**Background**

We make industrial robots for dealers, who sell them to small machine shops for loading lathes and moving castings. They need a floor-standing robot arm with six axes. It runs from our existing control cabinet, which holds the drives and safety circuits. We are a machine builder with a general machining and gear-cutting shop. We cannot grind or lap tooth flanks after hardening, and assembly is by hand.

**Goals**

- Carry 16 kg, its centre of mass up to 150 mm ahead of the tool face and 100 mm off its axis.
- Reach 1.55 m from the first axis to the wrist centre.
- Move each axis, taken alone:
  - base ±180°, shoulder −100° to +110° and elbow −60° to +65°, at 150°/s
  - forearm roll ±200° and wrist tilt ±120°, at 360°/s
  - tool turn ±400°, at 450°/s
- Return to a taught point within 0.1 mm.
- Know its position after a month without power.
- Let staff free each joint separately when the drives are off.
- Let a dealer's fitter change any motor on site with hand tools.

**Constraints**

- 1,500 arms a year, at a works cost below €12,000 without the cabinet.
- Mass 380 kg, to suit dealers' lifting gear.
- With the wrist straight, the last 300 mm before the tool face must pass a 180 mm square opening.
- Floor fixing: three M16 bolts, two of them 150 mm behind the first axis and 248 mm to either side, one 282 mm ahead.
- Tool face to ISO 9409-1-50-7-M6.
- One 40-pole connector, size 16 B, to the cabinet; 400 V motor supply.
- Air at 8 bar and 12 user signal lines must reach the forearm.
- IP54, 5 to 45 °C, near coolant mist.

**Design reasoning**

The load sits 150 mm ahead of the tool face, at the end of 1.55 m of arm. Whatever I hang on the elbow or wrist has to be carried by the shoulder, so I first decide where the motors go.

**Keeping weight off the elbow**

I take a lower arm of 705 mm, and an upper arm with 755 mm to the wrist centre, set 135 mm above the elbow. The shoulder lies 100 mm ahead of axis 1. With the elbow at −60° the shoulder-to-wrist distance is 1,450 mm, so the reach is 1,550 mm.

The simple layout puts the elbow motor on the elbow. The other puts it beside the shoulder, where it turns a crank, and a rod parallel to the lower arm moves the upper arm. With the rod, the shoulder motor carries the upper arm's weight but not its moment. I estimate the upper arm at 57 kg, the lower arm at 49 kg and the rod at 6 kg. With the lower arm level, the elbow load gives (57 + 16) × 9.81 × 0.705 = 505 N m. The lower arm and rod, taken at half length, add 190 N m, which makes about 695 N m.

With a motor at the elbow the rod goes, but the payload's moment (about 145 N m) and an 8.6 kg motor (59 N m) come in. That makes about 880 N m before any elbow gearbox. A 7.5 N m servo through 119:1 at 90% gives 802 N m, 15% above the first sum but short of the second, so the rod wins. Its price is a counterweighted crank that can meet the frame. The controller keeps the sum of the shoulder and elbow angles above −35°, and a rubber buffer meets the weight at −36°.

The crank is 230 mm long, but at +65° its lever on the rod is only 94 mm. At the motor's peak of 2,030 N m the rod then sees 22 kN. It is a ductile iron I-section 50 mm deep, bowed 25 mm. Direct load and bending, with the bearings 3 mm off the rod's middle plane, come to about 100 MPa, against a yield of 250 MPa for the common grade EN-GJS-400-15. The grade has still to be set, and fatigue at the bearing eyes worked out before release.

**Reduction without ground teeth**

Bought precision reducers would give less play, but six of them would take too much of €12,000. We cut gears ourselves, so each main axis gets three spur stages: 20:95, 23:97 and 15:89, or 119:1. A first wheel of 96 teeth would stop these axes at 149.9°/s, a hair short. With 95 they reach 151°/s, and the pinion's teeth are shifted by half a module to keep the centres. All three axes share the motor pinion and both intermediate wheels, so each of these is made 4,500 times a year.

Since we cannot correct flanks after hardening, distortion decides the steel. The spur wheels are tempered 42CrMo4, hobbed, with only their teeth induction-hardened. Their bores or journals are then ground true to the pitch circle. The pinion shafts are case-hardened 16MnCr5. At peak, the last mesh carries 2,030 / 0.111 = 18.3 kN over a face of 37 mm or more.

Play in the last mesh counts most. Slow shafts are sorted by tooth thickness in 0.01 mm grades and picked for 0.03 mm of backlash. The three meshes still add up to 0.47 mrad at the output, or 0.7 mm at full reach.

Each output shaft runs in two opposed taper roller bearings. Twelve M10 screws on a 98 mm circle hold the arm or crank to it. At 30 kN each and a friction of 0.12 they hold about 2,120 N m, only 4% over the peak on an assumed friction. A 10 mm dowel backs them up, but its share must be worked out, or a stronger screw class set. One crossed roller bearing, 160 × 295 × 35 mm, takes the weight and tilting moment at axis 1.

**A wrist that passes the opening**

A wrist motor is 184 mm long and cannot lie across a 180 mm opening. All three therefore sit behind the elbow, where they also balance some of the forearm. One turns the forearm tube at 51:1. The others drive two concentric shafts through it, each ending in a bevel pair and then a spur pair in one cheek of the wrist. A further bevel pair turns the flange.

The bevels are straight, because an end mill can cut them, and a picked shim sets each mesh. Tilt gets 51 N m rated. With the load's offset level, its weight needs 16 × 9.81 × 0.235 = 37 N m, and the reaction of the tool-turn bevels adds 16 × 18/22 = 13 N m. That makes 50 N m, without the tilt body's and flange's own weight, and leaves almost nothing in hand. Tool turn is held to 36 N m rated and 75 N m peak by its bevel teeth, against 16 N m needed.

**Castings and sheet**

At 1,500 a year, patterns and dies pay. The frame is one cored iron casting that is also the gearbox for three trains, so it needs room for cores and bosses for every bearing. Covers are dowelled on and bored together with it, which keeps the gear centres true. The lower arm is a ductile iron box. The elbow housing, motor plate and wrist housing are aluminium A356, since their weight loads the shoulder. Flat lids and plates are laser-cut.

**Forty poles and a turning cable**

The motors need 18 phase lines and the user 12. That leaves ten poles, too few for six resolvers. A measurement board in the base reads all six and reports over a serial pair. Data takes seven poles and the brakes three, which fills the connector; earth uses its frame contact. A battery beside the board keeps the turn count. A second board has six buttons, one for each brake.

A cable hanging outside axis 1 would snag, so a 34 mm trunk runs down the hollow centre. In the base it lies as a flat spiral 1,250 mm long. An arm that turns with the frame winds it from one turn to two over ±180°. Air runs in the same trunk.

**Assembly and service**

The frame starts upside down, taking the axis 1 train, turntable, bearing and base. Upright, it takes the side trains, their covers and the main motors. The lower arm drops between the gearboxes with the crank already through its right leg. The crank slides 1.5 mm into the arm to clear both shafts, and pilots driven through the hollow shafts then centre the two. The upper arm, built on the bench, follows, then the rod, harness and lids.

A motor comes out backwards with its pinion once its connection box is off. The main motors sit below the oil level, so the oil is drained first. The arm must also be propped, because the brake leaves with the motor. A strut for the shoulder and one for the elbow must come with the arm, each sized for twice the 695 N m above, since the weights in it are estimates. Marks at each joint reset the zero.

**Check against the brief**

Lighter castings, the two struts, the 24 V rescue battery and a signal lead along the forearm are not in the model below yet, and the arm can't be released without them.

- **Payload:** static torque is enough at five axes, but wrist tilt sits right at its rated limit with the load fully offset, and isn't shown to hold it. The weight left out above must be added, and the tilt ratio raised if the sum passes 51 N m; at 558°/s against 360 there is speed to give away. Gear and bearing life are to be worked out, then tested.
- **Reach:** met, 1,550 mm.
- **Ranges:** met, but shoulder and elbow reach some of their ends only with the other set to suit, because poses that sum below −35° are lost to the counterweight. The shoulder gets to −100° only with the elbow at +65°.
- **Speeds:** met, each axis taken alone. The main axes need 2,972 rpm from 3,000 rpm motors, so they reach 151°/s, with only 1% in hand. Motor 6 also has to follow axes 4 and 5, so all three cannot run flat out together in every direction.
- **Return within 0.1 mm:** missed when axis 1 arrives from both sides, because of the 0.7 mm of play. The controller must therefore always bring each joint in from the same side, which costs cycle time. Approached so, to be tested.
- **Position memory:** 2.4 Ah at an estimated 0.2 mA is 12,000 h; to be tested.
- **Freeing joints:** met, one button each, as long as the cabinet supplies 24 V. With the mains off a pinned person could not be freed, so a 24 V battery with a 40-pole plug of its own must come with the arm, to be kept charged beside it. Plugged into the base in place of the floor cable, it feeds the six buttons.
- **Motor change:** open until the struts are drawn, as the arm can't be propped without them. The rest, draining included, needs only hand tools.
- **Mass:** missed, at an estimated 417 kg. The iron frame and its trains are the heaviest group and the first place to save. The dealers' lifting gear would be overloaded, so 37 kg must come off the iron castings, or more if the first arm weighs over the estimate, with stiffness to be worked out again.
- **Opening:** met, 154 mm wide and 150 mm high.
- **Floor bolts, tool face, connector and 400 V supply:** met.
- **Air and signals:** air is met, by a hose to the valves on the forearm tube. Signals are missed by the last stretch: the 12 lines end at a socket behind the elbow, and the gripper's own lead has to go on from there. A 12-core lead from it to a socket beside the valves must be added; its path past motor 6 and its slack for the ±200° roll have to be worked out and tried.
- **IP54 and 5 to 45 °C:** to be tested.
- **Cost:** not costed, so €12,000 isn't shown; parts, castings and hours must be priced first. Our own spur trains, the shared gears and the end-milled bevels serve it.

design.py (build123d, millimetres) builds the pieces and their assembly, and ends with product, the parts list, where each made piece names the folder of its shop programs. Its other words: bodies: what moves as one, the first standing still; joins: how the copies of a body hold; joints: a tree, each at 0 in the pose drawn; loops: pins that close a linkage; couples: gears, screws, belts and cables; followers: pushed along until they touch; order: each copy with the way it comes from, and how far; show: about six seconds of the product at work; stands: false if it is held, hung or bolted down; mounted: what a wall, door or bench holds; pushed: stays until it is moved on; yearly: how many are made in a year; spec: the ratings, loads, sizes and flows of such a product; drives: what moves each axis; tools: tool points with their payload; harnesses: wires and cables with their ends, holds and runs, cut to length; tolerances: datums, sizes and fits that matter, by piece. Part 1 of 5:

FILE: design.py
"""Six-axis industrial robot arm with a parallel rod: 16 kg payload, 1.55 m reach."""
import math
from collections import defaultdict, namedtuple
from functools import cache

from build123d import *


def polar(radius, angle, centre=(0, 0)):
    return centre[0] + radius * math.cos(math.radians(angle)), centre[1] + radius * math.sin(math.radians(angle))


def between(a, from_a, b, from_b):
    """The point at those distances from a and b, left of the way from a to b."""
    span = math.dist(a, b)
    turn = math.acos((from_a ** 2 + span ** 2 - from_b ** 2) / (2 * from_a * span))
    return polar(from_a, math.degrees(math.atan2(b[1] - a[1], b[0] - a[0]) + turn), a)


def bolt_circle(diameter, count, start=0, centre=(0, 0)):
    return [polar(diameter / 2, start + 360 * k / count, centre) for k in range(count)]


# Each tooth is so much thinner than its share of the pitch: on bored centres, at a motor, in the last mesh of a main axis, and on a spline
# The slow shafts are sorted by tooth thickness into grades 0.01 apart, and each is picked to suit its wheel and the measured centres of its housing
# In place of ground flanks, the wheels are of tempered steel with only their teeth hardened, and bores and journals are then ground true to the pitch circle
BACKLASH, MOTOR_BACKLASH, MATCHED_BACKLASH, SPLINE_PLAY = 0.03, 0.05, 0.015, 0.005
Gear = namedtuple("Gear", "module teeth shift backlash", defaults=[0, BACKLASH])
Bevel = namedtuple("Bevel", "module teeth mate shift face")
Key = namedtuple("Key", "width height length sink")
# A round piece along z from start. outside, inside: (diameter or Gear, up to z); ground: diameters that are finished by grinding; centre: a centre hole in its end.
Round = namedtuple("Round", "start outside inside ground centre", defaults=[(), (), False])


def centres(a, b):
    return a.module * (a.teeth + b.teeth + 2 * (a.shift + b.shift)) / 2


# Axes. Each link has x forward, y to the left and z up when its axes stand at zero.
SHOULDER = (100, 615)
LOWER_ARM = 705
ELBOW_OFFSET = 135
UPPER_ARM = 755
FLANGE_FACE = 85
CRANK_PIN = (-230, 4)
POSE = (80.5, 49, 26, -82, -90, -1)
# The counterweight meets its buffer where the sum of axes 2 and 3 is -36; the controller keeps that sum above -35, and each range is listed alone
RANGES = ((-180, 180), (-100, 110), (-60, 65), (-200, 200), (-120, 120), (-400, 400))
SPEEDS = (150, 150, 150, 360, 360, 450)

# Fits
PRESS = 0.04
SNUG = 0.015
SLIP = 0.03
REGISTER = 0.08
LEAD_IN = 0.5
END_FLOAT = 0.5  # of each shaft that is shut in between two castings
SHIM = 0.5  # nominal; each is picked at assembly
INDEX = 5  # width of the cast marks that line up across each joint at its zero
CENTRE_DEPTH = 2.4
GASKET, SQUEEZED = 2, 0.8  # rubber is fitted at this share of its thickness

# Axes 1 to 3 share one oil bath, filled to the level plugs and vented at both fillers, and the elbow has its own; their joint faces, and those under the boxes, the trunnion, the bottom plate and the blanking plate, take flange sealant
# The wrist is packed with grease in place of oil
# Gears
MOTOR_PINION, FAST_WHEEL = Gear(1.5, 20, 0.5, MOTOR_BACKLASH), Gear(1.5, 95, 0, MOTOR_BACKLASH)  # the shift keeps their centres at 87
FAST_PINION, SLOW_WHEEL = Gear(1.5, 23), Gear(1.5, 97)
SLOW_PINION, OUTPUT_WHEEL = Gear(2.5, 15, 0.3, MATCHED_BACKLASH), Gear(2.5, 89, -0.3, MATCHED_BACKLASH)
ARM_PINION, SHAFT_WHEEL, LAY_WHEEL = Gear(1, 12, 0.4, MOTOR_BACKLASH), Gear(1, 120, -0.4), Gear(1, 84, -0.4)
LAY_PINION, TUBE_WHEEL = Gear(1.25, 14, 0.3), Gear(1.25, 102, -0.3)
CHEEK_PINION, CHEEK_WHEEL = Gear(1.5, 52), Gear(1.5, 80)
SPLINE_5, SPLINE_6 = Gear(0.5, 54, 0, SPLINE_PLAY), Gear(0.5, 22, -0.1, SPLINE_PLAY)
# Straight bevels that an end mill can cut, in place of spiral ones; a shim behind each sets its mesh
BEVEL_5, CROWN_5 = Bevel(2.5, 13, 30, 0.3, 10), Bevel(2.5, 30, 13, -0.3, 10)
BEVEL_6, CROWN_6 = Bevel(2, 12, 24, 0.3, 7), Bevel(2, 24, 12, -0.3, 7)
IDLER_BEVEL, FLANGE_BEVEL = Bevel(2, 18, 22, 0, 8), Bevel(2, 22, 18, 0, 8)
KEY_4, KEY_5, KEY_6, KEY_8, KEY_14 = Key(4, 4, 10, 2.5), Key(5, 5, 12, 3), Key(6, 6, 12, 3.5), Key(8, 7, 20, 4), Key(14, 9, 32, 5.5)  # DIN 6885 A

# Base
BASE_HEIGHT, BASE_RADIUS, BASE_TOP_RADIUS, BASE_WALL = 152, 270, 258, 8
TRAY_FLOOR, BOX_HALF, FOOT_HEIGHT = 137, 216, 25
FLOOR_BOLTS = [(-150, 248), (-150, -248), (282, 0)]  # M16
SLOPE_FOOT, SLOPE_ANGLE = (-408, 28), 41
PLATE_LENGTH, PLATE_WIDTH, SHEET = 184, 428, 3.04
BASE_WINDOW, BASE_REBATE, REBATE_DEPTH, FOAM = (24, 160, -198, 198, 10), (17, 167, -206, 206, 14), 4, 6
PLATE_SCREWS = [(u, v) for u in (10, 174) for v in (-203, -30, 85, 203)]
POWER_SOCKET, SPARE_PORT, BRAKE_PANEL, AIR_INLET = (92, -82), (92, 32), (94, -166), (105, 180)
SOCKET_SCREWS = [(u, v) for u in (-51.5, 51.5) for v in (-16, 16)]  # heavy-duty housing, size 16 B
BRAKE_LID_SCREWS = [(u, 0) for u in (-54, 54)]
BRAKE_BUTTONS, KEYPAD = [(15 * (n - 3.5), 0) for n in range(1, 7)], 1.2
BRAKE_BOARD, BRAKE_BOARD_SCREWS = (116, 56), [(u, v) for u in (-40, 0, 40) for v in (-22, 22)]
SMB_AT, SMB_BOARD, SMB_SCREWS = (100, 78), (100, 160), [(u, v) for u in (-44, 44) for v in (-74, 0, 75)]
BOARD_THICKNESS, STANDOFF = 1.6, 12
STOP_RADIUS, STOP_SLOT, STOP_BLOCK = 208, (26, 56, 10), (272, 346)
LEDGE, LEDGE_WIDTH = (8, 18), 16  # the seat of the bottom plate
BOTTOM_SCREWS = [(x, s * y) for x, y in ((227, 30), *(polar(253, a) for a in (32, 62, 92, 122)), (-270, 199), (-392, 198), (-393, 66)) for s in (1, -1)]
EARTH_BAR, EARTH_BAR_SIZE, EARTH_PITCH, EARTH_STUD = (-222, -125, 92), (10, 104, 9), 6, (150, -48)
EARTH_SCREWS = [(EARTH_BAR[0], EARTH_BAR[1] + v) for v in (-46, 46)]

# Axis 1, inside
MAIN_BEARING, MAIN_BEARING_Z = (160, 295, 35), 156
SEAL_LAND = (200, 139, 1)  # the seat of the sleeve on which the bottom seal runs: diameter, foot, lead-in
BOTTOM_SEAL = (210, 240, 13)
SKIRT_CORD, SKIRT_GROOVE, SLEEVE_CORD = 3, 4, 2  # O-rings hold the oil round the main bearing's outer ring, and off the bolts under its inner ring
SKIRT_RADIUS, SKIRT_BOTTOM, LOBE_BOTTOM, FRAME_BOTTOM, DECK, TOWER_TOP = 176, 172, 228, 252, 320, 355
LOBE = [(-60, 152, 0), (-142, 154, 10), (-158, 184, 6), (-258, 182, 14), (-287, 135, 14), (-287, -10, 60), (-262, -80, 40), (-110, -130, 0)]
MOTOR_1, MOTOR_1_SEAT = (-195, 78), 365
GEAR_ROOF = 235  # of the turntable, over the fixed gear
SLOW_1_ANGLE = 190
SLOW_1 = polar(centres(SLOW_PINION, OUTPUT_WHEEL), SLOW_1_ANGLE)
FAST_1 = between(MOTOR_1, centres(MOTOR_PINION, FAST_WHEEL), SLOW_1, centres(FAST_PINION, SLOW_WHEEL))
INNER_RING_BOLTS, OUTER_RING_BOLTS = bolt_circle(184, 12, 15), bolt_circle(270, 12, SLOW_1_ANGLE + 15)
FRAME_BOLTS = [*(polar(162, a) for a in (-112, -82, -52, -22, 8, 38, 68, 98)), (-175, 168), (-250, 166), (-272, 110), (-272, 20), (-248, -66), (-185, -90)]
FRAME_DOWELS = [polar(162, -7), (-272, 65)]
REAR_PIN, LUG_BOTTOM, LUG_TOP = (-320, -55), 292, 382
REEL, REEL_POST = (-280, 472), (-19, 3)
WEIGHT_BUFFER, WEIGHT_BUFFER_SEAT = (-200, -86), 395
BRACKET_SCREWS = [(-104, 9), (-72, 9)]
BRACKET_FOOT, BRACKET_TOP, BRACKET_WEB, BRACKET_ENDS = 326, 481, -25, (-125, -57)
JUNCTION_BOX, JUNCTION_SIZE, JUNCTION_SCREWS, GUARD, GUARD_SCREW = (-155, -7), (150, 34, 50), [(-116, -5), (-89, -5)], (-127, 47), (-67, 47)

# Side gearboxes, in x and z
SIDE_MOTOR, SIDE_MOTOR_TURN, SIDE_MOTOR_SEAT = (-48, 430), 38, 208
SIDE_SLOW = (SHOULDER[0], SHOULDER[1] - centres(SLOW_PINION, OUTPUT_WHEEL))
SIDE_FAST = between(SIDE_MOTOR, centres(MOTOR_PINION, FAST_WHEEL), SIDE_SLOW, centres(FAST_PINION, SLOW_WHEEL))
PEAR = [(*SHOULDER, 145), (-100, 480, 38), (*SIDE_MOTOR, 91), (*SIDE_SLOW, 104)]
PEAR_INNER = [(*SHOULDER, 100), (-42, 500, 38), (*SIDE_MOTOR, 42), (*SIDE_SLOW, 52)]
HUB_FACE, WALL_FACE, RIM_EDGE, SPLIT, CAP_FACE, GEARBOX_WALL = 93, 98, 147, 190, 263, 9
COVER_SCREWS = [*(polar(132, a, SHOULDER) for a in (-20, 15, 50, 85, 118, 155)), (-52, 608), (-86, 546), (-118, 486),
                polar(78, 218, SIDE_MOTOR), polar(78, 303, SIDE_MOTOR), polar(92, 275, SIDE_SLOW), polar(92, 328, SIDE_SLOW)]
COVER_DOWELS = [polar(133, 32, SHOULDER), (-69, 577)]
LIFTING_EYE, OIL_FILLER, OIL_LEVEL = (-20, 730), polar(97, 112, SHOULDER), polar(100, -17, SHOULDER)
HUB_SCREWS = [polar(49, a + b) for a in (0, 180) for b in (-57.5, -34.5, -11.5, 11.5, 34.5, 57.5)]
HUB_DOWEL, HUB_PILOT, HUB_GRIP, SHAFT_BORE = polar(49, 270), 40, 13, 42  # pilot and dowel reach so far into each hub
HUB_FLOAT = 1.5  # the crank slides so far into the lower arm, to go in between the two shafts

# Main motors and terminal boxes
MOTOR_FLANGE, MOTOR_SPIGOT, MOTOR_LENGTH, MOTOR_SCREWS = 120, 110, 102, bolt_circle(130, 4, 45)
BOX_OUTLINE = [(66, -32, 20), (66, 32, 20), (34, 66, 20), (-98, 66, 14), (-124, 36, 14), (-124, -36, 14), (-98, -66, 14), (34, -66, 20)]
BOX_HEIGHT, BOX_FLOOR, BOX_WALL = 32, 4, 3.5
BOX_SCREWS = bolt_circle(92, 4, 45)
BOX_LID_SCREWS = [(u, s * v) for u, v in ((57, 29), (-32, 59), (-116, 33)) for s in (1, -1)]
BOX_GLANDS = [(-96, 20), (-96, -20)]

# Lower arm: side view (x, z, corner radius) and rear view (y, z, corner radius)
ARM_SIDE = [(60, -20, 0), (140, 250, 500), (142, 515, 90), (34, 705, 0), (-40, 705, 0), (-16, 520, 300), (-16, -20, 0)]
ARM_REAR = [(91, -40, 0), (91, 130, 300), (75, 400, 400), (75, 520, 400), (70, 720, 0), (-70, 720, 0), (-75, 520, 400), (-75, 300, 300), (-91, 130, 200), (-91, -40, 0)]
ARM_ROOM = [(70, 40, 0), (133, 251, 490), (135, 513, 84), (50, 663, 0), (-27, 663, 0), (-9, 520, 300), (-9, 40, 0)]
ARM_RELIEF = [(104, 180, 12), (124, 270, 60), (126, 530, 20), (-2, 530, 12), (-2, 180, 12)]
ARM_HUB_RADIUS, FORK, LUG_RADIUS, LUG_HALF, CABLE_SLOT = 88, (-69, 66), 42, 70, (-26, 38)
BUFFER_HEIGHT, BUFFER_FACES, BUFFER = 458, (-16, 142), (30, 140, 36)
ARM_CLAMP = (36, 366)
CLAMP_FOOT, TRUNK, ARM_BUNDLE = 14, 34, 23

# The trunk's way across axis 1: a tube that turns with the frame takes it down into the base, and an arm on that tube winds its loop
NECK_TOP, NECK_LIP, NECK_FACE, NECK_SCREW, FRAME_CLAMP, WEEP_HEIGHT = 361, 5, TRUNK / 2 + CLAMP_FOOT + 12, 350, 380, 323
GUIDE_SEAT, GUIDE_BORE, GUIDE_ARM_Z, GUIDE_REACH = 60, 54, 106, 135
LOOP_START, LOOP_WRAP = 150, 540  # degrees; the loop runs clockwise, and wraps so far with axis 1 at zero
BASE_CLAMP, BASE_LUG = polar(205, LOOP_START), (12, 24)
LINER, LINER_END, LINER_SCREWS, BAY_DRAIN = 2, -275, [(-262, 150), (-262, -150)], 4

# Crank and rod
CRANK_FACE, CRANK_BACK, POCKET_FACE, CRANK_OUTSIDE = -28, -66, -70, -96
CRANK_JOURNAL = (120, 75)  # of the lower arm's bearing: diameter, shoulder
CRANK_SIDE = [(82, -82, 80), (82, 82, 80), (-62, 82, 70), (-88, 10, 24), (-165, 12, 30), (-215, 46, 60), (-380, 108, 12), (-400, 48, 12), (-340, 6, 40), (-250, -72, 110), (-120, -88, 300)]
ROD_FACES, ROD_EYE_RADIUS, ROD_DEPTH, ROD_BOW = (-68, -32), 44, 50, 25
WEIGHT_SIDE = [(-342, 4, 14), (-344, 95, 10), (-474, 156, 14), (-500, 102, 14)]
WEIGHT_END = -300

# Elbow housing, in y and z
TUBE_AXIS = (0, ELBOW_OFFSET)
ARM_MOTORS = [(0, ELBOW_OFFSET + 72), (centres(ARM_PINION, SHAFT_WHEEL), ELBOW_OFFSET), (-centres(ARM_PINION, SHAFT_WHEEL), ELBOW_OFFSET)]
LAYSHAFT = between(TUBE_AXIS, centres(LAY_PINION, TUBE_WHEEL), ARM_MOTORS[0], centres(ARM_PINION, LAY_WHEEL))
GEARCASE = [(0, 133, 79), (*ARM_MOTORS[1], 54), (*ARM_MOTORS[0], 52), (*LAYSHAFT, 54), (*ARM_MOTORS[2], 54)]
GEARCASE_FACE, MOTOR_FACE, NOSE_END, NOSE_RADIUS, EAR_FACES, TAIL_FACES = -93, -107, 255, 67, (73, 118), (77.5, 115)
GEARCASE_SCREWS = [(42, 74), (-42, 74), (62, 200), (0, 252), (-99, 174), (113, 135), (-113, 135)]
GEARCASE_DOWELS = [(0, 61), (78, 186)]
ARM_MOTOR_SIDE, ARM_MOTOR_SPIGOT, ARM_MOTOR_LENGTH, ARM_MOTOR_SCREWS = 80, 60, 184, bolt_circle(75, 4, 45)
REAR_BOX = [(-52, 44, 14), (-110, 106, 20), (-110, 162, 20), (-40, 253, 20), (42, 253, 20), (144, 150, 20), (144, 88, 14), (68, 44, 14)]
REAR_BOX_HEIGHT = 40
REAR_LID_SCREWS = [(-102, 109), (-102, 160), (-36, 245), (38, 245), (136, 147), (136, 93), (66, 52), (-66, 70)]
REAR_BOX_SCREWS = [(y, z + s * 32) for y, z in ARM_MOTORS for s in (1, -1)]
REAR_GLANDS = [(13, 68), (-13, 68), (-39, 68)]
USER_SOCKET = (96, 82)
AIR_BULKHEADS, AIR_PASSAGE, AIR_BOSS_TOP = [(39, 68), (-60, 196)], (30, 0, 212), 226

# Arm tube and wrist; the wrist's sizes count from its centre
TUBE_END, TUBE_DIAMETER, WRIST_FLANGE = 530, 100, 130
TUBE_WHEEL_SCREWS = bolt_circle(73, 8, 22.5)
WRIST_SCREWS, WRIST_DOWEL = [(y, z) for y in (-51, 51) for z in (-51, 51)], (0, -56)
WRIST_BACK = TUBE_END - UPPER_ARM
CROSS = (-centres(CHEEK_PINION, CHEEK_WHEEL), 0)
CHEEK = [(0, 0, 75), (*CROSS, 63)]
TILT_HALF, FORK_HALF, CHEEK_FLOOR, CHEEK_FACE, COVER_ROOF, WRIST_HALF = 35, 37, 54, 60, 73.5, 76
CHEEK_SCREWS = [*(polar(69.5, a) for a in (-100, -35, 35, 100)), *(polar(57.5, a, CROSS) for a in (110, 180, 250))]
SLEEVE_SCREWS = bolt_circle(91, 3, 180)
TILT_SCREWS, TILT_DOWEL = [polar(25, a) for a in (60, 120, 240, 300)], (0, 25)
TRUNNION_CIRCLE = 53
TRUNNION_SCREWS = bolt_circle(TRUNNION_CIRCLE, 6, 30)
INPUT_FLOOR, INPUT_FACE, KEEPER_GRIP, KEEPER_SCREWS = -162, -158.9, 0.1, bolt_circle(60, 4, 45)
FLANGE_SCREWS, FLANGE_DOWEL = bolt_circle(50, 8)[1:], (25, 0)  # ISO 9409-1-50-7-M6
VALVE_SCREWS = [(385, 0), (475, 0)]

# Bearings: bore, outside, width
BEARINGS = {"608": (8, 22, 7), "6000": (10, 26, 8), "6003": (17, 35, 10), "61801": (12, 21, 5), "61824": (120, 150, 16), "61907": (35, 55, 10),
            "71813": (65, 85, 10), "71817": (85, 110, 13), "71819": (95, 120, 13), "71906": (30, 47, 9), "NJ202": (15, 35, 11), "NJ205": (25, 52, 15), "NJ2206": (30, 62, 20),
            "22206": (30, 62, 20), "30203": (17, 40, 13.25), "32005": (25, 47, 15), "32006": (30, 55, 17), "32012": (60, 95, 23), "32918": (90, 125, 23)}
WAVE_WASHER_OD, WAVE_WASHER_ID, WAVE_WASHER_T, WAVE_WASHER_HIGH = 21.6, 17.8, 0.3, 1.2  # it is 2.06 high when free
CIRCLIP_T, CIRCLIP_LUG, CIRCLIP_B, CIRCLIP_HOLE, CIRCLIP_GAP, CIRCLIP_GROOVE = 2, 7.3, 5.5, 2.5, 8.1, (65, 2.15)  # DIN 472, 62 x 2

# Round pieces of the three main trains
MAIN_PINION = Round(0, [(MOTOR_PINION, 18)], [(14 - PRESS / 2, 18)], [14 - PRESS / 2])
FAST_GEAR = Round(0, [(FAST_WHEEL, 14)], [(25, 14)], [25])
SLOW_GEAR = Round(0, [(37, 1), (SLOW_WHEEL, 23)], [(30 + SNUG - PRESS, 23)], [30 + SNUG - PRESS])
FAST_SHAFT = Round(109, [(15 + SNUG, 120), (20, 122), (25 + PRESS, 136), (30, 187), (FAST_PINION, 212), (20, 215), (15 + SNUG, 226)], ground=[15 + SNUG, 25 + PRESS])
SLOW_SHAFT = Round(105, [(25 + SNUG, 120), (30, 145), (SLOW_PINION, 188), (30 + SNUG, 215), (25 + SNUG, 230)], ground=[25 + SNUG, 30 + SNUG])
OUTPUT_SHAFT = Round(HUB_FACE, [(130, 115), (100, 117), (90 + SNUG, 147), (85 + PRESS * 2, 185), (68, 220), (60 + SNUG, 241.85), (57, 246), (60, 257)],
                     [(HUB_PILOT, 135), (SHAFT_BORE, 257)], [130, 90 + SNUG, 85 + PRESS * 2, 60 + SNUG, HUB_PILOT])
PILOT = Round(HUB_FACE - HUB_GRIP, [(HUB_PILOT + PRESS / 2, HUB_FACE + HUB_GRIP)], ground=[HUB_PILOT + PRESS / 2])  # it is driven in, and drawn by its thread, from outside through the hollow output shaft
OUTPUT_GEAR = Round(147, [(OUTPUT_WHEEL, 185)], [(85, 185)], [85])
FAST_SHAFT_1 = Round(240, [(15 + SNUG, 251), (20, 254), (FAST_PINION, 279), (25 + PRESS, 293), (20, 297), (15 + SNUG, 308)], ground=[15 + SNUG, 25 + PRESS])
SLOW_SHAFT_1 = Round(193, [(SLOW_PINION, 234), (30 + SNUG, 297), (25 + SNUG, 312)], ground=[25 + SNUG, 30 + SNUG])
FIXED_GEAR = Round(186, [(160 - SLIP, 191), (206, 194), (OUTPUT_WHEEL, 231)], [(140, 231)], [160 - SLIP])
SEAL_RING = Round(140, [(304, 159)], [(BOTTOM_SEAL[1], 154), (252, MAIN_BEARING_Z), (295 + SLIP, 159)])
SEAL_SLEEVE = Round(SEAL_LAND[1], [(BOTTOM_SEAL[0], 155.5)], [(SEAL_LAND[0] - PRESS * 2, MAIN_BEARING_Z - SQUEEZED * SLEEVE_CORD), (SEAL_LAND[0] + 2.5 * SLEEVE_CORD, 155.5)],
                    [BOTTOM_SEAL[0], SEAL_LAND[0] - PRESS * 2])
CENTRAL_TUBE = Round(132, [(80 + PRESS * 2, 162), (80, 329)], [(70, 329)], [80 + PRESS * 2, 80])  # it ends above the frame's weep hole
GUIDE_TUBE = Round(GUIDE_ARM_Z - 3, [(GUIDE_SEAT - REGISTER, NECK_TOP - NECK_LIP)], [(GUIDE_BORE, NECK_TOP - NECK_LIP)])
SLEEVE_NOSE, TUBE_NOSE, SHAFT_NOSE = (3, 1), (6, 2.25), (2.5, 1.05)  # the cones that lead a seal's lip on: length, rise
# Pins
ELBOW_PIN = Round(49, [(30 + PRESS, 72), (30 + SNUG, 96.85), (27.5, 100), (30, 109)], [(11, 98.5), (17.5, 109)], [30 + PRESS, 30 + SNUG])
# A cap and a screw draw each rod pin's head, bearing and spacer tight against its boss; the floors that the caps lie on count from the head
PIN_START, PIN_HEAD, PIN_BORE, CAP_RECESS, CRANK_CAP_FLOOR, TAIL_CAP_FLOOR = ROD_FACES[1] + 1, 12, 30 - PRESS, 44, 61, 80
ROD_PIN, TAIL_PIN = (Round(0, [(40, PIN_HEAD), (30 + SNUG, floor - 0.5)], [(0, floor - 12), (22, floor - 0.5)], [40, 30 + SNUG]) for floor in (CRANK_CAP_FLOOR, TAIL_CAP_FLOOR))
PIN_CAP = Round(-11, [(22 - 2 * REGISTER, 0), (42, 4)], [(11, -6.5), (17.5, 4)])
ROD_SPACER = Round(PIN_HEAD + BEARINGS["22206"][2], [(40, 39)], [(30.2, 39)])
REAR_STOP_PIN = Round(165, [(32, LUG_BOTTOM), (24 + PRESS, LUG_BOTTOM + 50)], ground=[24 + PRESS], centre=True)  # for stops that narrow the range of axis 1; none is fitted
FRONT_STOP_PIN = Round(-170, [(25, 40)])  # swings aside, so that axis 1 stops just past 180 each way
GUARD_CAN = Round(0, [(72, 80)], [(64, 48)])
REEL_FLANGE = Round(0, [(88, 7)], [(9, 2.5), (16, 7)])
# Round pieces of the upper arm
ARM_PINIONS = [Round(-89, [(8, -82), (10, -58), (ARM_PINION, -44), (10 + PRESS / 2, 8)], ground=[8, 10 + PRESS / 2], centre=True),
               *(Round(-reach, [(ARM_PINION, 14 - reach), (10 + PRESS / 2, 8)], ground=[10 + PRESS / 2], centre=True) for reach in (44, 30))]
LAY_SHAFT = Round(-101, [(10, -93), (13, -62), (14 + PRESS, -50), (LAY_PINION, -27), (13, -25), (10, -17)], ground=[10, 14 + PRESS])
LAY_GEAR = Round(-62, [(LAY_WHEEL, -50)], [(14, -50)], [14])
TUBE_GEAR = Round(-48, [(TUBE_WHEEL, -28), (92, -25), (60 - SLIP, -21)], [(55, -38), (50, -21)], [55, 60 - SLIP])
SHAFT_GEAR_5 = Round(-76, [(SHAFT_WHEEL, -64), (44, -48)], [(35 - PRESS, -48)], [35 - PRESS])
SHAFT_GEAR_6 = Round(-93, [(22, -90), (SHAFT_WHEEL, -78)], [(17 - PRESS, -78)], [17 - PRESS])
DRIVE_TUBE = Round(-76, [(35, 578)], [(26, 578)], [35])
DRIVE_SHAFT = Round(-103, [(17, 547)], ground=[17])
# The splined sockets in their ends: spline, bore, depth of the teeth, depth of the cone that leads in
TUBE_SOCKET, SHAFT_SOCKET = (SPLINE_5, 26, 25, 3), (SPLINE_6, 10, 16, 1.5)
GUIDE_RING = Round(505, [(25, 515)], [(17 - PRESS * 2, 515)])
TUBE_RECESSES = (60, 8), (90, 5)
ARM_TUBE = Round(-25, [(85, -11), (88, 200), (95, 238), (TUBE_DIAMETER, 262)], ground=[85, 95, TUBE_DIAMETER])
# Round pieces of the wrist; bevel gears count from their apex
BEVEL_SHAFT_5 = Round(None, [(35, 42 - SHIM), (30 + SNUG, 61), (27.5, 63.5), (30, 71), (25.5, 81), (SPLINE_5, 101)], [(16 - SNUG, 41), (13, 96), (21 - SNUG, 101)], [30 + SNUG, 16 - SNUG, 21 - SNUG])
BEVEL_SHAFT_6 = Round(None, [(20, 26.3), (12, 102), (9.5, 110), (SPLINE_6, 124), (9.5, 128)], ground=[12], centre=True)
CROSS_SHAFT = Round(None, [(24, 24), (17 + SNUG, 52.7), (16 + PRESS, 68)], ground=[17 + SNUG, 16 + PRESS])
IDLER_SHAFT = Round(None, [(24, 27 - SHIM), (17 + SNUG, 55.2), (16 + PRESS, 66.8)], ground=[17 + SNUG, 16 + PRESS])
FLANGE_GEAR = Round(None, [(32, 29 - SHIM)], [(20, 29 - SHIM)], [20])
CHEEK_GEAR = Round(53, [(24, 56), (CHEEK_PINION, 68)], [(16, 68)], [16])
TILT_GEAR = Round(TILT_HALF - 2, [(30 - SLIP, TILT_HALF), (65, 53 + SHIM), (71, 56), (CHEEK_WHEEL, 67)], [(0, 41), (34, 67)], [30 - SLIP, 65])
TRUNNION = Round(27, [(45 - SLIP, TILT_HALF), (65, 53), (71, 55.5)], [(40, 40.25), (34, 42.25), (40, 55.5)], [45 - SLIP, 65, 40])
IDLER_GEAR = Round(55.5, [(24, 56.5), (CHEEK_WHEEL, 67)], [(16, 67)], [16])
BEARING_SLEEVE = Round(24, [(80 - SLIP, 48), (101, CHEEK_FLOOR)], [(40, 37.75), (34, 39.75), (40, CHEEK_FLOOR)])
TOOL_FLANGE = Round(12.1, [(20 + PRESS, 29.3), (25, 63), (31, 64), (40, 75), (63, FLANGE_FACE)], [(0, 79), (31.5, FLANGE_FACE)], [20 + PRESS, 25, 40])
# Spacers: bore, outside, length; the flange's is ground to the length that preloads its bearings
INPUT_SPACER, FLANGE_SPACER = (30.3, 36, 3), (25.1, 30, 4)

# ISO 4762 screws: pitch, clearance hole, head, key, counterbore
SCREWS = {3: (0.5, 3.4, 5.5, 2.5, 6.5), 4: (0.7, 4.5, 7, 3, 8), 5: (0.8, 5.5, 8.5, 4, 10), 6: (1, 6.6, 10, 5, 11), 8: (1.25, 9, 13, 6, 15), 10: (1.5, 11, 16, 8, 17.5)}
TOOTHED_WASHER, RING_LUG = (5.3, 10, 0.6), 1  # DIN 6798 A, M5; the thickness of a cable lug
DOG_POINT = (5.5, 4)  # ISO 4028, M8
# Self-clinching nuts: shank, body
CLINCH_NUTS = {4: (5.4, 7.9), 5: (6.4, 8.7)}


# ---- Sketches and features that many pieces use

def outline(corners):
    """A polygon of (u, v, corner radius)."""
    area = sum(a[0] * b[1] - a[1] * b[0] for a, b in zip(corners, [*corners[1:], corners[0]]))
    with BuildSketch() as sketch:
        Polygon(*[c[:2] for c in corners[::1 if area > 0 else -1]], align=None)
        for u, v, radius in corners:
            if radius:
                fillet(sketch.vertices().sort_by_distance((u, v))[0], radius)
    return sketch.sketch


def belt(circles, grow=0):
    """The outline drawn tight round circles (u, v, radius), given anticlockwise."""
    spans = []
    for a, b in zip(circles, [*circles[1:], circles[0]]):
        out = math.degrees(math.atan2(b[1] - a[1], b[0] - a[0]) - math.acos((a[2] - b[2]) / math.dist(a[:2], b[:2])))
        spans.append((polar(a[2] + grow, out, a), polar(b[2] + grow, out, b), out, b))
    with BuildSketch() as sketch:
        with BuildLine():
            for (start, end, out, b), (onward, _, next_out, _) in zip(spans, [*spans[1:], spans[0]]):
                Line(start, end)
                ThreePointArc(end, polar(b[2] + grow, out + (next_out - out) % 360 / 2, b), onward)
        make_face()
    return sketch.sketch


def discs(diameter, *points):
    with BuildSketch() as sketch:
        with Locations(*(points or [(0, 0)])):
            Circle(diameter / 2)
    return sketch.sketch


def tongues(diameter, points, sketch):
    """Discs that are drawn out through the nearest edge of a sketch."""
    ways = [(sketch.wire().closest_points(Vector(p))[0] - Vector(p)).normalized() * 24 for p in points]
    return [belt([(*p, diameter / 2), (p[0] + w.X, p[1] + w.Y, diameter / 2 + 2)]) for p, w in zip(points, ways)]


def oblong(u0, u1, v0, v1, radius=0):
    return outline([(u0, v0, radius), (u1, v0, radius), (u1, v1, radius), (u0, v1, radius)])


def panel(length, width, radius=0, at=(0, 0), turn=0):
    return Pos(*at) * Rot(0, 0, turn) * oblong(-length / 2, length / 2, -width / 2, width / 2, radius)


def hexagon(flats):
    return outline([(*p, 0) for p in bolt_circle(flats / math.cos(math.pi / 6), 6)])


def level(axis, at):
    """The sketch plane across an axis: its u and v are the other two of x, y, z in their order."""
    return {"x": Plane.YZ.offset(at), "y": Plane.XZ.offset(-at), "z": Plane.XY.offset(at)}[axis]


def pad(sketch, axis, start, end, edges=(0, 0), mode=Mode.ADD, taper=0):
    """Extrudes a sketch along an axis; edges: the radii round its start and its end."""
    way = getattr(Axis, axis.upper())
    with BuildPart(mode=Mode.PRIVATE) as block:
        extrude(level(axis, start) * sketch, abs(end - start), dir=way.direction * (end - start), taper=taper)
        for radius, side in zip(edges, (0, -1) if end > start else (-1, 0)):
            if radius:
                fillet(block.edges().group_by(way)[side], radius)
    add(block.part, mode=mode)


def pocket(sketch, axis, start, end, edges=(0, 0), taper=0):
    pad(sketch, axis, start, end, edges, Mode.SUBTRACT, taper)


def blend(axis, sections, mode=Mode.ADD):
    """Lofts through (place, sketch) along an axis."""
    loft([(level(axis, at) * sketch).face() for at, sketch in sections], ruled=True, mode=mode)


def spin(corners, place=Location(), mode=Mode.ADD):
    """Revolves a section of (radius, z) or (radius, z, corner radius) about the z axis of a place."""
    section = place * (Plane.XZ * outline([(*c, 0)[:3] for c in corners]))
    revolve(section, Axis.Z.located(place), mode=mode)


# Holes along an axis. side: the way their mouths face; steps: (diameter, depth); kind: drill, blind, tap, ream, seat, a groove in a seat, or a back seat that is cut from its far side.
Holes = namedtuple("Holes", "kind axis side at points steps pitch", defaults=[0])


def drilled(face, points, *steps):
    return Holes("drill", *face, points, steps)


def blind(face, point, *step):
    return Holes("blind", *face, [point], [step])


def marked(face, point):
    return blind(face, point, 2, 0.5)


def cleared(face, points, screw, through, sunk=0):
    return drilled(face, points, *([(SCREWS[screw][4], sunk)] if sunk else []), (SCREWS[screw][1], through))


def tapped(face, points, size, depth, through=False, pitch=0):
    pitch = pitch or SCREWS[size][0]
    return Holes("tap", *face, points, [(size, depth)] + ([] if through else [(round(size - pitch, 1), depth + 3 * pitch)]), pitch)


def reamed(face, points, size, depth, through=False):
    return Holes("ream", *face, points, [(size, depth)] + ([] if through else [(size - (0.2 if size < 13 else 0.5), depth + 1)]))


def seat(face, point, *steps):
    return Holes("seat", *face, [point], steps)


def grooved(face, points, *step):
    return Holes("groove", *face, points, [step])


def o_ring_step(inside, cord):
    return inside + 2.6 * cord, SQUEEZED * cord


def mouths(holes, depth=0):
    """A place for each hole, so deep under its mouth, with z pointing out of it."""
    plane = level(holes.axis, holes.at - holes.side * depth)
    out = getattr(Axis, holes.axis.upper()).direction * holes.side
    return [Plane(plane.from_local_coords(p), plane.x_dir, out).location for p in holes.points]


def has_lead_in(holes):
    """A seat that holds an O-ring, or that a chamfer mill cannot reach, begins with a shallow step instead."""
    return holes.kind in ("seat", "ream") and holes.steps[0][1] >= 2


def bore(table, place=Location()):
    """Cuts a table of holes; seats and reamed holes get a lead-in."""
    for holes in table.values():
        lead = LEAD_IN if has_lead_in(holes) else 0
        section, top = [(0, 0)] + ([(holes.steps[0][0] / 2 + lead, 0)] if lead else []), lead
        for diameter, depth in holes.steps:
            section += [(diameter / 2, -top), (diameter / 2, -depth)]
            top = depth
        with BuildPart(mode=Mode.PRIVATE) as tool:
            spin([*section, (0, -top)])
        add([place * at * tool.part for at in mouths(holes)], mode=Mode.SUBTRACT, clean=False)


def tip_diameter(size):
    return size.module * (size.teeth + 2 + 2 * size.shift) if isinstance(size, Gear) else size


def root_diameter(gear):
    return tip_diameter(gear) - 4.5 * gear.module


def half_tooth(gear, radius):
    """Half the angle that a 20 degree involute tooth spans at a radius."""
    pitch, pressure = gear.module * gear.teeth / 2, math.radians(20)
    here = math.acos(min(1, pitch * math.cos(pressure) / radius))
    thick = gear.module * (math.pi / 2 + 2 * gear.shift * math.tan(pressure)) - gear.backlash
    return math.degrees(thick / 2 / pitch + math.tan(pressure) - pressure - math.tan(here) + here)


@cache
def toothed(gear, clearance=0):
    """Each flank is an arc; a pinion's is two."""
    root, tip, arcs = root_diameter(gear) / 2, tip_diameter(gear) / 2 + clearance, 2 if gear.teeth < 30 else 1
    radii = [root + (tip - root) * k / (2 * arcs) for k in range(2 * arcs + 1)]
    with BuildSketch() as sketch:
        edges = []
        for k in range(gear.teeth):
            rise, fall, onward = ([polar(r, 360 * n / gear.teeth + s * half_tooth(gear, r)) for r in radii] for n, s in ((k, -1), (k, 1), (k + 1, -1)))
            for flank, then in ((rise, fall[-1]), (fall[::-1], onward[0])):
                edges += [*(Edge.make_three_point_arc(*flank[2 * n:2 * n + 3]) for n in range(arcs)), Edge.make_line(flank[-1], then)]
        add(Face(Wire(edges)))
    return sketch.sketch


def contour(start, steps, inside=False):
    """The (radius, z) line of a row of steps, with a lead-in on each outer corner."""
    radii, line = [tip_diameter(size) / 2 for size, _ in steps], []
    sign = -1 if inside else 1
    for k, (size, end) in enumerate(steps):
        r, corners = radii[k], []
        for near, z, way in ((k - 1, start, 1), (k + 1, end, -1)):
            proud = not 0 <= near < len(steps) or sign * (r - radii[near]) > LEAD_IN + 0.2
            broken = proud and r and not isinstance(size, Gear)
            corners += [(r - sign * LEAD_IN, z), (r, z + way * LEAD_IN)][::way] if broken else [(r, z)]
        line, start = line + corners, end
    return line


def teeth_of(piece):
    """The gear of a round piece, and where its teeth begin and end."""
    starts = [piece.start, *(z for _, z in piece.outside)]
    return next(((size, start, end) for (size, end), start in zip(piece.outside, starts) if isinstance(size, Gear)), None)


def turn(piece, lines=None):
    """Revolves a round piece, with its spur teeth or spline."""
    end, teeth = piece.outside[-1][1], teeth_of(piece)
    outer, inner = lines or (contour(piece.start, piece.outside), contour(piece.start, piece.inside or [(0, end)], True))
    if teeth:
        tip, rim = tip_diameter(teeth[0]), root_diameter(teeth[0]) - 0.1
        outer = [(rim / 2 if r == tip / 2 else r, z) for r, z in outer]
        pad(toothed(teeth[0]) - discs(rim), "z", *teeth[1:])
    spin(outer + inner[::-1])


def spline_socket(spline):
    return toothed(spline._replace(backlash=-spline.backlash), 0.1)


def cone_point(bevel, height, share=1):
    """(radius, z) so high above the pitch cone at the heel, drawn in toward the apex by share."""
    cone = math.atan2(bevel.teeth, bevel.mate)
    return share * (bevel.module * bevel.teeth / 2 + height * math.cos(cone)), share * (bevel.module * bevel.mate / 2 - height * math.sin(cone))


def bevel_sizes(bevel):
    """Addendum, dedendum, and the toe's share of the cone distance."""
    return bevel.module * (0.95 + bevel.shift), bevel.module * (1.15 - bevel.shift), 1 - bevel.face / math.hypot(*cone_point(bevel, 0))


def bevel_flank(bevel):
    """One flank of the tooth gap on +x at the heel, from the root to over the tip."""
    cone = math.atan2(bevel.teeth, bevel.mate)
    spur = Gear(bevel.module, bevel.teeth / math.cos(cone), bevel.shift)
    pitch, (over, under, _), points = spur.module * spur.teeth / 2, bevel_sizes(bevel), []
    for k in range(5):
        radius = pitch - under + (over + under + 0.3) * k / 4
        high, wide = polar(radius, 180 / spur.teeth - half_tooth(spur, radius))
        x, z = cone_point(bevel, high - pitch)
        points.append(Vector(x, wide, z))
    return points


def bevel_blank(bevel, piece):
    """The outer and inner (radius, z) lines of a bevel gear with its shank."""
    over, under, toe = bevel_sizes(bevel)
    front, tip, back = cone_point(bevel, over, toe), cone_point(bevel, over), cone_point(bevel, -under - (2.5 if bevel.teeth >= 2 * bevel.mate else 1))[1]
    neck = piece.outside[0][0] / 2
    outer = [front, tip, (tip[0], back), (neck, back), *contour(back, piece.outside)[2:]]
    if piece.inside:
        return outer, contour(front[1], piece.inside, True)
    dish, floor = cone_point(bevel, -under, toe)
    hollow = [(math.ceil(dish), front[1]), (math.ceil(dish), floor + 1), (0, floor + 1)] if bevel.teeth > bevel.mate else [(0, front[1])]
    return outer, [*hollow, (0, piece.outside[-1][1])]


def turn_bevel(bevel, piece):
    outer, inner = bevel_blank(bevel, piece)
    turn(piece, (outer, inner))
    flank, crest = bevel_flank(bevel), cone_point(bevel, 2 * bevel.module)
    gap = [*flank, Vector(crest[0], 0, crest[1]), *(Vector(p.X, -p.Y, p.Z) for p in flank[::-1])]
    with BuildPart(mode=Mode.PRIVATE) as cutter:
        loft([Face(Wire.make_polygon([p * (z / p.Z) for p in gap])) for z in (outer[0][1] - 0.5, outer[2][1])], ruled=True)
    add([Rot(0, 0, 360 * (k + 0.5) / bevel.teeth) * cutter.part for k in range(bevel.teeth)], mode=Mode.SUBTRACT, clean=False)


def key_seat(key, diameter, z):
    """A keyway in a shaft, on +x."""
    pocket(panel(key.width, key.length, key.width / 2 - 0.01, (0, z)), "x", diameter / 2 - key.sink, diameter)


def keyway_reach(key, diameter):
    return diameter / 2 + key.height - key.sink + 0.3


def keyway(key, diameter, start, end):
    """A keyway through a hub, on +x."""
    pocket(oblong(0, keyway_reach(key, diameter), -key.width / 2, key.width / 2), "z", start, end)


# ---- Base

SLOPE = Pos(SLOPE_FOOT[0], 0, SLOPE_FOOT[1]) * Rot(0, -SLOPE_ANGLE, 0)
BASE_HOLES = {
    "tube": seat(("z", 1, 162), (0, 0), (80, 30), (72, 46)),
    "ring": cleared(("z", -1, 116), INNER_RING_BOLTS, 10, 40, 10),
    "floor": drilled(("z", -1, 0), FLOOR_BOLTS, (18.5, FOOT_HEIGHT)),
    "clamp": cleared(("z", -1, BASE_LUG[0]), [BASE_CLAMP], 6, 12),
    "front drain": drilled(("x", 1, 246), [(0, TRAY_FLOOR + 4.2)], (8, 10)),
    "side drain": drilled(("y", 1, 260), [(30, TRAY_FLOOR + 4.2)], (8, 26)),
    "earth": tapped(("z", -1, EARTH_BAR[2]), EARTH_SCREWS, 5, 12),
    "bottom": tapped(("z", -1, LEDGE[0]), BOTTOM_SCREWS, 5, 12),
    "fixture": tapped(("z", 1, TRAY_FLOOR), bolt_circle(278, 6, 30), 10, 11, through=True, pitch=1),  # plugged after machining
    "pads": tapped(("z", 1, 150), [(-190, 176), (-190, -176)], 8, 24, through=True)}
SLOPE_HOLES = {"plate": tapped(("z", 1, 0), PLATE_SCREWS, 5, 10)}


def base_opening(inset):
    """The open underside of the base, drawn in by so much."""
    front = oblong(236 - inset, 300, -44 - inset, 44 + inset, 14 + inset / 2)
    return discs(2 * (BASE_RADIUS - BASE_WALL - inset)) + oblong(SLOPE_FOOT[0] + 6 + inset, -100, BASE_WALL - BOX_HALF + inset, BOX_HALF - BASE_WALL - inset, 4) - front


def clamp_lug(grow=0):
    return belt([(*BASE_CLAMP, 12), (-245, BOX_HALF, 20)], grow)


def base_casting():
    (x0, z0), rise = SLOPE_FOOT, math.tan(math.radians(SLOPE_ANGLE))
    crest, land = x0 + (BASE_HEIGHT - z0) / rise, SEAL_LAND[0] / 2
    with BuildPart() as room:
        spin([(0, -1), (BASE_RADIUS - BASE_WALL, -1), (BASE_TOP_RADIUS - BASE_WALL + 2, 126, 10), (0, 126)])
        pad(outline([(x0 + 6, -1, 0), (-100, -1, 0), (-100, 126, 0), (crest - 2, 126, 8), (x0 + 6, 10, 0)]), "y", BASE_WALL - BOX_HALF, BOX_HALF - BASE_WALL)
        pocket(discs(216), "z", 116, 130, (4, 0))
        pocket(oblong(236, 300, -44, 44, 14), "z", -2, 130)
        pocket(clamp_lug(), "z", *BASE_LUG)
        pocket(discs(1000) - base_opening(LEDGE_WIDTH), "z", *LEDGE)
        pocket(discs(22, *EARTH_SCREWS), "z", EARTH_BAR[2], 130)
        for angle in (0, 62, 122, 238, 298):
            with BuildPart(mode=Mode.PRIVATE) as rib:
                pad(outline([(104, 130, 0), (104, 121, 0), (135, 121, 0), (275, 30, 0), (275, 130, 0)]), "y", -5, 5)
            add(Rot(0, 0, angle) * rib.part, mode=Mode.SUBTRACT)
    with BuildPart() as base:
        spin([(0, 0), (280, 0), (279, 13, 5), (BASE_RADIUS - 1, 15, 5), (BASE_TOP_RADIUS, BASE_HEIGHT, 10), (0, BASE_HEIGHT)], Rot(0, 0, 180))
        pad(outline([(x0 - 4, 0, 0), (-100, 0, 0), (-100, BASE_HEIGHT, 0), (crest, BASE_HEIGHT, 0), (x0 - 4, z0 - 4 * rise, 0)]), "y", -BOX_HALF, BOX_HALF)
        for side in (1, -1):
            pad(outline([(-190, side * 200, 0), (-182, side * 281, 20), (-112, side * 281, 4), (-100, side * 200, 0)]), "z", 0, FOOT_HEIGHT, (0, 3))
            pad(outline([(-150, side * 200, 0), (-150, side * 279, 0), (0, side * 279, 0), (0, side * 200, 0)]), "z", 0, 12)
            pad(outline([(side * 215, 10, 0), (side * 280, 10, 0), (side * 276, 30, 10), (side * 232, 146, 6), (side * 215, 146, 0)]), "x", -124, -108, (4, 4))
            pad(discs(24, (-76, side * 266)), "z", 8, 19, (0, 2))
        pad(oblong(240, 311, -42, 42, 24), "z", 0, FOOT_HEIGHT, (0, 3))
        pocket(oblong(246, 330, -34, 34, 16), "z", FOOT_HEIGHT, 160)
        pocket(discs(476) + oblong(-229, -100, -206, 206, 8), "z", TRAY_FLOOR, 160)
        for side in (1, -1):
            pad(panel(48, 56, 4, (-190, side * 176)), "z", 127, 150)
        blend("z", [(130, panel(56, 78, 12, (-STOP_RADIUS, 0))), (178, panel(24, 26, 8, (-STOP_RADIUS, 0))), (182, panel(16, 18, 5, (-STOP_RADIUS, 0)))])
        spin([(0, 130), (106, 130), (106, SEAL_LAND[1]), (land, SEAL_LAND[1]), (land, MAIN_BEARING_Z - SEAL_LAND[2]), (land - SEAL_LAND[2], MAIN_BEARING_Z),
              (80 - REGISTER / 2, MAIN_BEARING_Z), (80 - REGISTER / 2, 162), (0, 162)])
        pad(oblong(-4, 4, 160, 184, 3), "z", 130, SKIRT_BOTTOM - 4)  # zero mark
        add(room.part, mode=Mode.SUBTRACT)
        pocket(oblong(20, 40, -4, 4, 3), "y", 250, 290)  # what drains from the bay comes out here
        for opening, depth in ((BASE_WINDOW, 33), (BASE_REBATE, REBATE_DEPTH)):
            extrude(SLOPE * Pos(0, 0, 1) * oblong(*opening), -depth - 1, mode=Mode.SUBTRACT)
    return base.part


def make_base():
    with BuildPart() as base:
        add(base_casting())
        bore(BASE_HOLES)
        bore(SLOPE_HOLES, SLOPE)
    return base.part


# ---- Turning frame

TURNTABLE_HOLES = {
    "bearing": seat(("z", -1, SKIRT_BOTTOM), (0, 0), (MAIN_BEARING[1] + SLIP, 19), (242, GEAR_ROOF - SKIRT_BOTTOM), (90, 80)),
    "O-ring": grooved(("z", -1, SKIRT_BOTTOM + 4), [(0, 0)], MAIN_BEARING[1] + 2 * SQUEEZED * SKIRT_CORD, SKIRT_GROOVE),
    "ring": tapped(("z", -1, 191), OUTER_RING_BOLTS, 10, 22),
    "frame": cleared(("z", -1, SKIRT_BOTTOM), FRAME_BOLTS, 10, 80, 68),
    "slow": seat(("z", 1, FRAME_BOTTOM), SLOW_1, (62, 18), (49, 61)),
    "fast": seat(("z", 1, FRAME_BOTTOM), FAST_1, (35, 12), (30, 13.5)),
    "dowels": reamed(("z", 1, FRAME_BOTTOM), FRAME_DOWELS, 8, 11),
    "oil ways": drilled(("z", 1, 243), [polar(100, a) for a in (-75, -25, 25, 75)], (9, 9)),
    "drain": Holes("tap", "y", -1, -SKIRT_RADIUS, [(3.5, 200)], [(10, 10), (9, 57)], 1)}


def frame_plan():
    return Rot(0, 0, 180) * discs(2 * SKIRT_RADIUS) + outline(LOBE)


def turntable_casting():
    ribs = [panel(90, 22, 0, at, math.degrees(math.atan2(at[1], at[0]))) for at in OUTER_RING_BOLTS]
    bays = discs(2 * SKIRT_RADIUS - 18) - discs(220) - ribs - discs(30, *FRAME_BOLTS) - discs(110, SLOW_1) - oblong(-30, 16, -180, -100)  # cored out between the bolts
    with BuildPart() as table:
        pad(Rot(0, 0, 180) * discs(2 * SKIRT_RADIUS), "z", SKIRT_BOTTOM, FRAME_BOTTOM)
        pad(outline(LOBE), "z", LOBE_BOTTOM, FRAME_BOTTOM)
        pocket(outline([(-258, -35, 10), (-195, -55, 10), (-195, 60, 30), (-172, 140, 10), (-258, 140, 20)]), "z", LOBE_BOTTOM - 1, 242, (0, 4))
        pocket(bays, "z", 199, GEAR_ROOF)
        for recess in tongues(20, FRAME_BOLTS[8:], outline(LOBE)):
            pocket(recess, "z", LOBE_BOTTOM - 1, 238)
        pocket(belt([(36, 0, 110), (-14, -20, 62)]), "z", 243, FRAME_BOTTOM + 1, (4, 0))
        pad(panel(INDEX, 6, 0, (0, SKIRT_RADIUS)), "z", SKIRT_BOTTOM + 2, SKIRT_BOTTOM + 24)  # zero mark
    return table.part


def make_turntable():
    with BuildPart() as table:
        add(turntable_casting())
        bore(TURNTABLE_HOLES)
    return table.part


def gearbox_holes(side):
    split, wall = ("y", side, side * SPLIT), ("y", side, side * 120)
    return {
        "screws": tapped(split, COVER_SCREWS, 8, 18),
        "dowels": reamed(split, COVER_DOWELS, 8, 11),
        "slow": seat(wall, SIDE_SLOW, (52, 15), (44, 16)),
        "fast": seat(wall, SIDE_FAST, (35, 11), (30, 12.5)),
        "output": Holes("back seat", "y", -side, side * 96, [SHOULDER], [(151, 0.8), (150, 20), (125, 44), (117, 48)]),
        "eye": drilled(("y", side, side * 184), [LIFTING_EYE], (34, 16))}

FRAME_HOLES = {
    "screws": tapped(("z", -1, FRAME_BOTTOM), FRAME_BOLTS, 10, 21),
    "dowels": reamed(("z", -1, FRAME_BOTTOM), FRAME_DOWELS, 8, 11),
    "slow": seat(("z", -1, 297), SLOW_1, (52, 15 + END_FLOAT), (44, 16.5)),
    "fast": seat(("z", -1, 297), FAST_1, (35, 11 + END_FLOAT), (30, 12.5)),
    "tube": seat(("z", -1, 303), (0, 0), (100, 10), (84, 28), (GUIDE_SEAT, NECK_TOP - NECK_LIP - 303), (GUIDE_BORE, NECK_TOP - 303)),
    "pin": reamed(("z", -1, LUG_BOTTOM), [REAR_PIN], 24, 52, through=True),
    "drift": drilled(("z", 1, LUG_TOP + 2), [REAR_PIN], (9, 40)),
    "motor": seat(("z", 1, MOTOR_1_SEAT), MOTOR_1, o_ring_step(MOTOR_SPIGOT, 2), (MOTOR_SPIGOT, 5), (100, 24)),
    "motor screws": tapped(("z", 1, MOTOR_1_SEAT), bolt_circle(130, 4, 45, MOTOR_1), 8, 15),
    "bracket": tapped(("z", 1, BRACKET_FOOT), BRACKET_SCREWS, 6, 12),
    "clamp": cleared(("x", 1, NECK_FACE), [(0, FRAME_CLAMP)], 6, 12),
    "guide": tapped(("x", 1, NECK_FACE), [(0, NECK_SCREW)], 8, 14, through=True),
    "buffer": tapped(("z", 1, WEIGHT_BUFFER_SEAT), [WEIGHT_BUFFER], 8, 22),
    "bleed": tapped(("x", -1, -287), [(118, 300)], 10, 11, through=True, pitch=1),
    "reel": tapped(("y", 1, REEL_POST[1]), [REEL], 8, REEL_POST[1] - REEL_POST[0], through=True),
    "fixture": drilled(("z", 1, 346), [(182, 28), (182, -28)], (9, 74)),
    "side fixture": drilled(("y", 1, 42), [(187, 290)], (9, 84)),
    "pivot": reamed(("x", 1, STOP_RADIUS + 30), [(0, 334)], 8 - PRESS / 2, 54, through=True)}
# Oil that gets past the upper seal runs out onto the deck
WEEP, WEEP_HOLES = Pos(56, 0, WEEP_HEIGHT) * Rot(0, 75, 0), {"weep": drilled(("z", 1, 1), [(0, 0)], (3, 17))}


def gearbox_shell(side):
    with BuildPart() as shell:
        blend("y", [(side * WALL_FACE, belt(PEAR_INNER, -6)), (side * (WALL_FACE + 2), belt(PEAR_INNER)), (side * (RIM_EDGE - 5), belt(PEAR, -4)), (side * (RIM_EDGE + 3), belt(PEAR, -1)), (side * SPLIT, belt(PEAR))])
        pad(discs(176, SHOULDER), "y", side * 96, side * 110)
        if side > 0:
            pad(panel(16, INDEX, 0, polar(94, 0, SHOULDER)), "y", 95, 102)  # zero mark
        pad(belt([(*LIFTING_EYE, 32), (10, 650, 36), (65, 715, 36)]), "y", side * 168, side * 184, (4, 4))
        pad(outline([(-112, 300, 0), (140, 300, 0), (222, 560, 20), (60, 560, 0), (-112, 440, 20)]), "y", side * 102, side * 150, (10, 10))
        blend("y", [(side * y, outline([(top, z, 5), (knee, 540, 30), (knee + 4, 470, 5), (50, 470, 0), (50, z, 0)])) for y, top, z, knee in ((101, -2, 639, -54), (118, -30, 645, -88), (146, -38, 648, -98))])
    return shell.part


def gearbox_room(side):
    """The oil chamber of one side train, and its channel down to axis 1"""
    with BuildPart() as room:
        blend("y", [(side * 107, belt(PEAR_INNER, -6)), (side * (RIM_EDGE - 1), belt(PEAR, -GEARBOX_WALL - 3)), (side * (SPLIT + 1), belt(PEAR, -GEARBOX_WALL))])
        pad(outline([(-70, 330, 10), (135, 330, 10), (195, 520, 10), (-70, 440, 10)]), "y", side * 111, side * 141, (6, 6))
        pad(oblong(-50, 70, 295, 350), "y", side * 113, side * 139)
        pocket(discs(22, *COVER_SCREWS) + discs(20, *COVER_DOWELS), "y", side * 152, side * (SPLIT + 2))
        pocket(discs(146, SHOULDER), "y", side * 100, side * 144)
        pocket(discs(170, SHOULDER), "y", side * 100, side * 119)
        pocket(discs(78, SIDE_SLOW) + discs(52, SIDE_FAST), "y", side * 100, side * 120)
    return room.part


def frame_casting():
    tower = outline([(-128, 150, 8), *LOBE[2:7], (-215, -95, 20), (-128, 5, 20)])
    with BuildPart() as room:
        pad(discs(2 * SKIRT_RADIUS - 20), "z", FRAME_BOTTOM - 1, DECK - 10, (0, 8))
        pad(outline([(-70, 100, 8), (-148, 146, 8), (-165, 174, 8), (-252, 172, 8), (-277, 132, 8), (-277, -10, 50), (-254, -72, 30), (-100, -122, 8)]), "z", FRAME_BOTTOM - 1, DECK - 11, (0, 6))
        pad(discs(156, FAST_1), "z", FRAME_BOTTOM - 1, 302)
        pad(outline([(-138, 145, 8), (-166, 173, 8), (-251, 171, 8), (-276, 131, 8), (-276, -10, 40), (-250, -68, 12), (-218, -80, 8), (-138, 10, 8)]), "z", 300, 342, (0, 6))
        pocket(discs(27, *FRAME_BOLTS) + discs(22, *FRAME_DOWELS), "z", FRAME_BOTTOM - 2, 286, (0, 6))
        pocket(discs(78, SLOW_1) + discs(52, FAST_1), "z", 297, 322)
        pocket(discs(118) + belt([(*at, 10) for at in BRACKET_SCREWS]), "z", 303, 322)
    with BuildPart() as frame:
        pad(frame_plan(), "z", FRAME_BOTTOM, DECK - 2)
        pad(outline([(-125, -156, 30), (150, -156, 40), (190, -60, 60), (190, 60, 60), (150, 156, 40), (-125, 156, 30)]), "z", 294, DECK, (10, 6))
        pad(tower, "z", 300, TOWER_TOP, (0, 5))
        pad(panel(124, 124, 14, MOTOR_1), "z", 340, MOTOR_1_SEAT - 2)
        pad(panel(124, 124, 14, MOTOR_1) & discs(146, MOTOR_1), "z", 340, MOTOR_1_SEAT)
        spin([(0, 310), (56, 310), (56, 338, 4), (38, 338, 3), (38, NECK_TOP, 2), (0, NECK_TOP)], Rot(0, 0, 90))
        pad(discs(76, SLOW_1), "z", 310, 323, (0, 2))
        pad(oblong(-138, -53, -27, 23, 6), "z", 305, BRACKET_FOOT)
        pad(oblong(160, STOP_RADIUS + 30, -42, 42, 12), "z", *STOP_BLOCK, (5, 5))
        pad(outline([(-110, 310, 0), (110, 310, 0), (110, 420, 0), (60, 334, 70), (-60, 334, 70), (-110, 420, 0)]), "x", 128, 142)
        pad(belt([(*REAR_PIN, 36), (-262, -62, 24), (-268, -20, 18)]), "z", LUG_BOTTOM + 3, LUG_TOP, (6, 8))
        pad(discs(46, REAR_PIN), "z", LUG_BOTTOM, LUG_TOP + 2)
        blend("z", [(LUG_BOTTOM + 5, outline([(-282, 36, 0), (-338, -30, 6), (-282, -50, 0)])), (TOWER_TOP - 6, outline([(-282, -6, 0), (-312, -30, 6), (-282, -50, 0)]))])
        pad(discs(34, WEIGHT_BUFFER), "z", 310, WEIGHT_BUFFER_SEAT, (0, 1))
        pad(belt([(*REEL, 36), (-278, 350, 22)]), "y", *REEL_POST, (3, 3))
        pad(oblong(TRUNK / 2 + CLAMP_FOOT, NECK_FACE, 332, FRAME_CLAMP + 11, 3), "y", -12, 12)
        pad(oblong(-252, -212, 345, 369, 5) - oblong(-244, -220, 340, 363, 3), "y", 166, 174)
        pad(oblong(-296, -256, 370, 398, 5) - oblong(-288, -264, 366, 392, 3), "y", -84, -78)
        for side in (1, -1):
            add(gearbox_shell(side))
        pocket(discs(10, (14, 502)), "y", 1 - WALL_FACE, -WALL_FACE - 2, taper=10)
        add([room.part, gearbox_room(1), gearbox_room(-1)], mode=Mode.SUBTRACT)
        pocket(panel(STOP_SLOT[0] - 5, STOP_SLOT[1] - 5, 8, (STOP_RADIUS, 0)), "z", 260, 350)
    return frame.part


def make_frame():
    with BuildPart() as frame:
        add(frame_casting())
        pocket(panel(*STOP_SLOT, (STOP_RADIUS, 0)), "z", *STOP_BLOCK)
        for table in (FRAME_HOLES, gearbox_holes(1), gearbox_holes(-1)):
            bore(table)
        bore(WEEP_HOLES, WEEP)
        spin([(0, 0), (11.75, 0), (0, -7.05)], mouths(FRAME_HOLES["pin"], 52)[0], Mode.SUBTRACT)
    return frame.part


def cover_holes(side):
    inside = ("y", -side, side * 215)
    return {
        "screws": drilled(("y", side, side * 240), COVER_SCREWS, (16, 38), (9, 50)),
        "output": seat(("y", side, side * CAP_FACE), SHOULDER, (135, 9), (95, 41), (87, 47)),
        "motor": seat(("y", side, side * SIDE_MOTOR_SEAT), SIDE_MOTOR, o_ring_step(MOTOR_SPIGOT, 2), (MOTOR_SPIGOT, 5), (100, 18)),
        "motor screws": Holes("tap", "y", side, side * SIDE_MOTOR_SEAT, bolt_circle(130, 4, 45 + SIDE_MOTOR_TURN, SIDE_MOTOR), [(8, 12), (6.8, 14)], 1.25),
        "filler face": drilled(("y", side, side * 262), [OIL_FILLER], (30, 24)),
        "filler": tapped(("y", side, side * 238), [OIL_FILLER], 16, 16, through=True, pitch=1.5),
        "level": tapped(("y", side, side * CAP_FACE), [OIL_LEVEL], 16, 41, through=True, pitch=1.5),
        "dowels": reamed(("y", -side, side * SPLIT), COVER_DOWELS, 8, 10),
        "slow": seat(inside, SIDE_SLOW, (52, 15 + END_FLOAT), (44, 16.5)),
        "fast": seat(inside, SIDE_FAST, (36, 0.8), (35, 11 + END_FLOAT), (30, 12.5))}
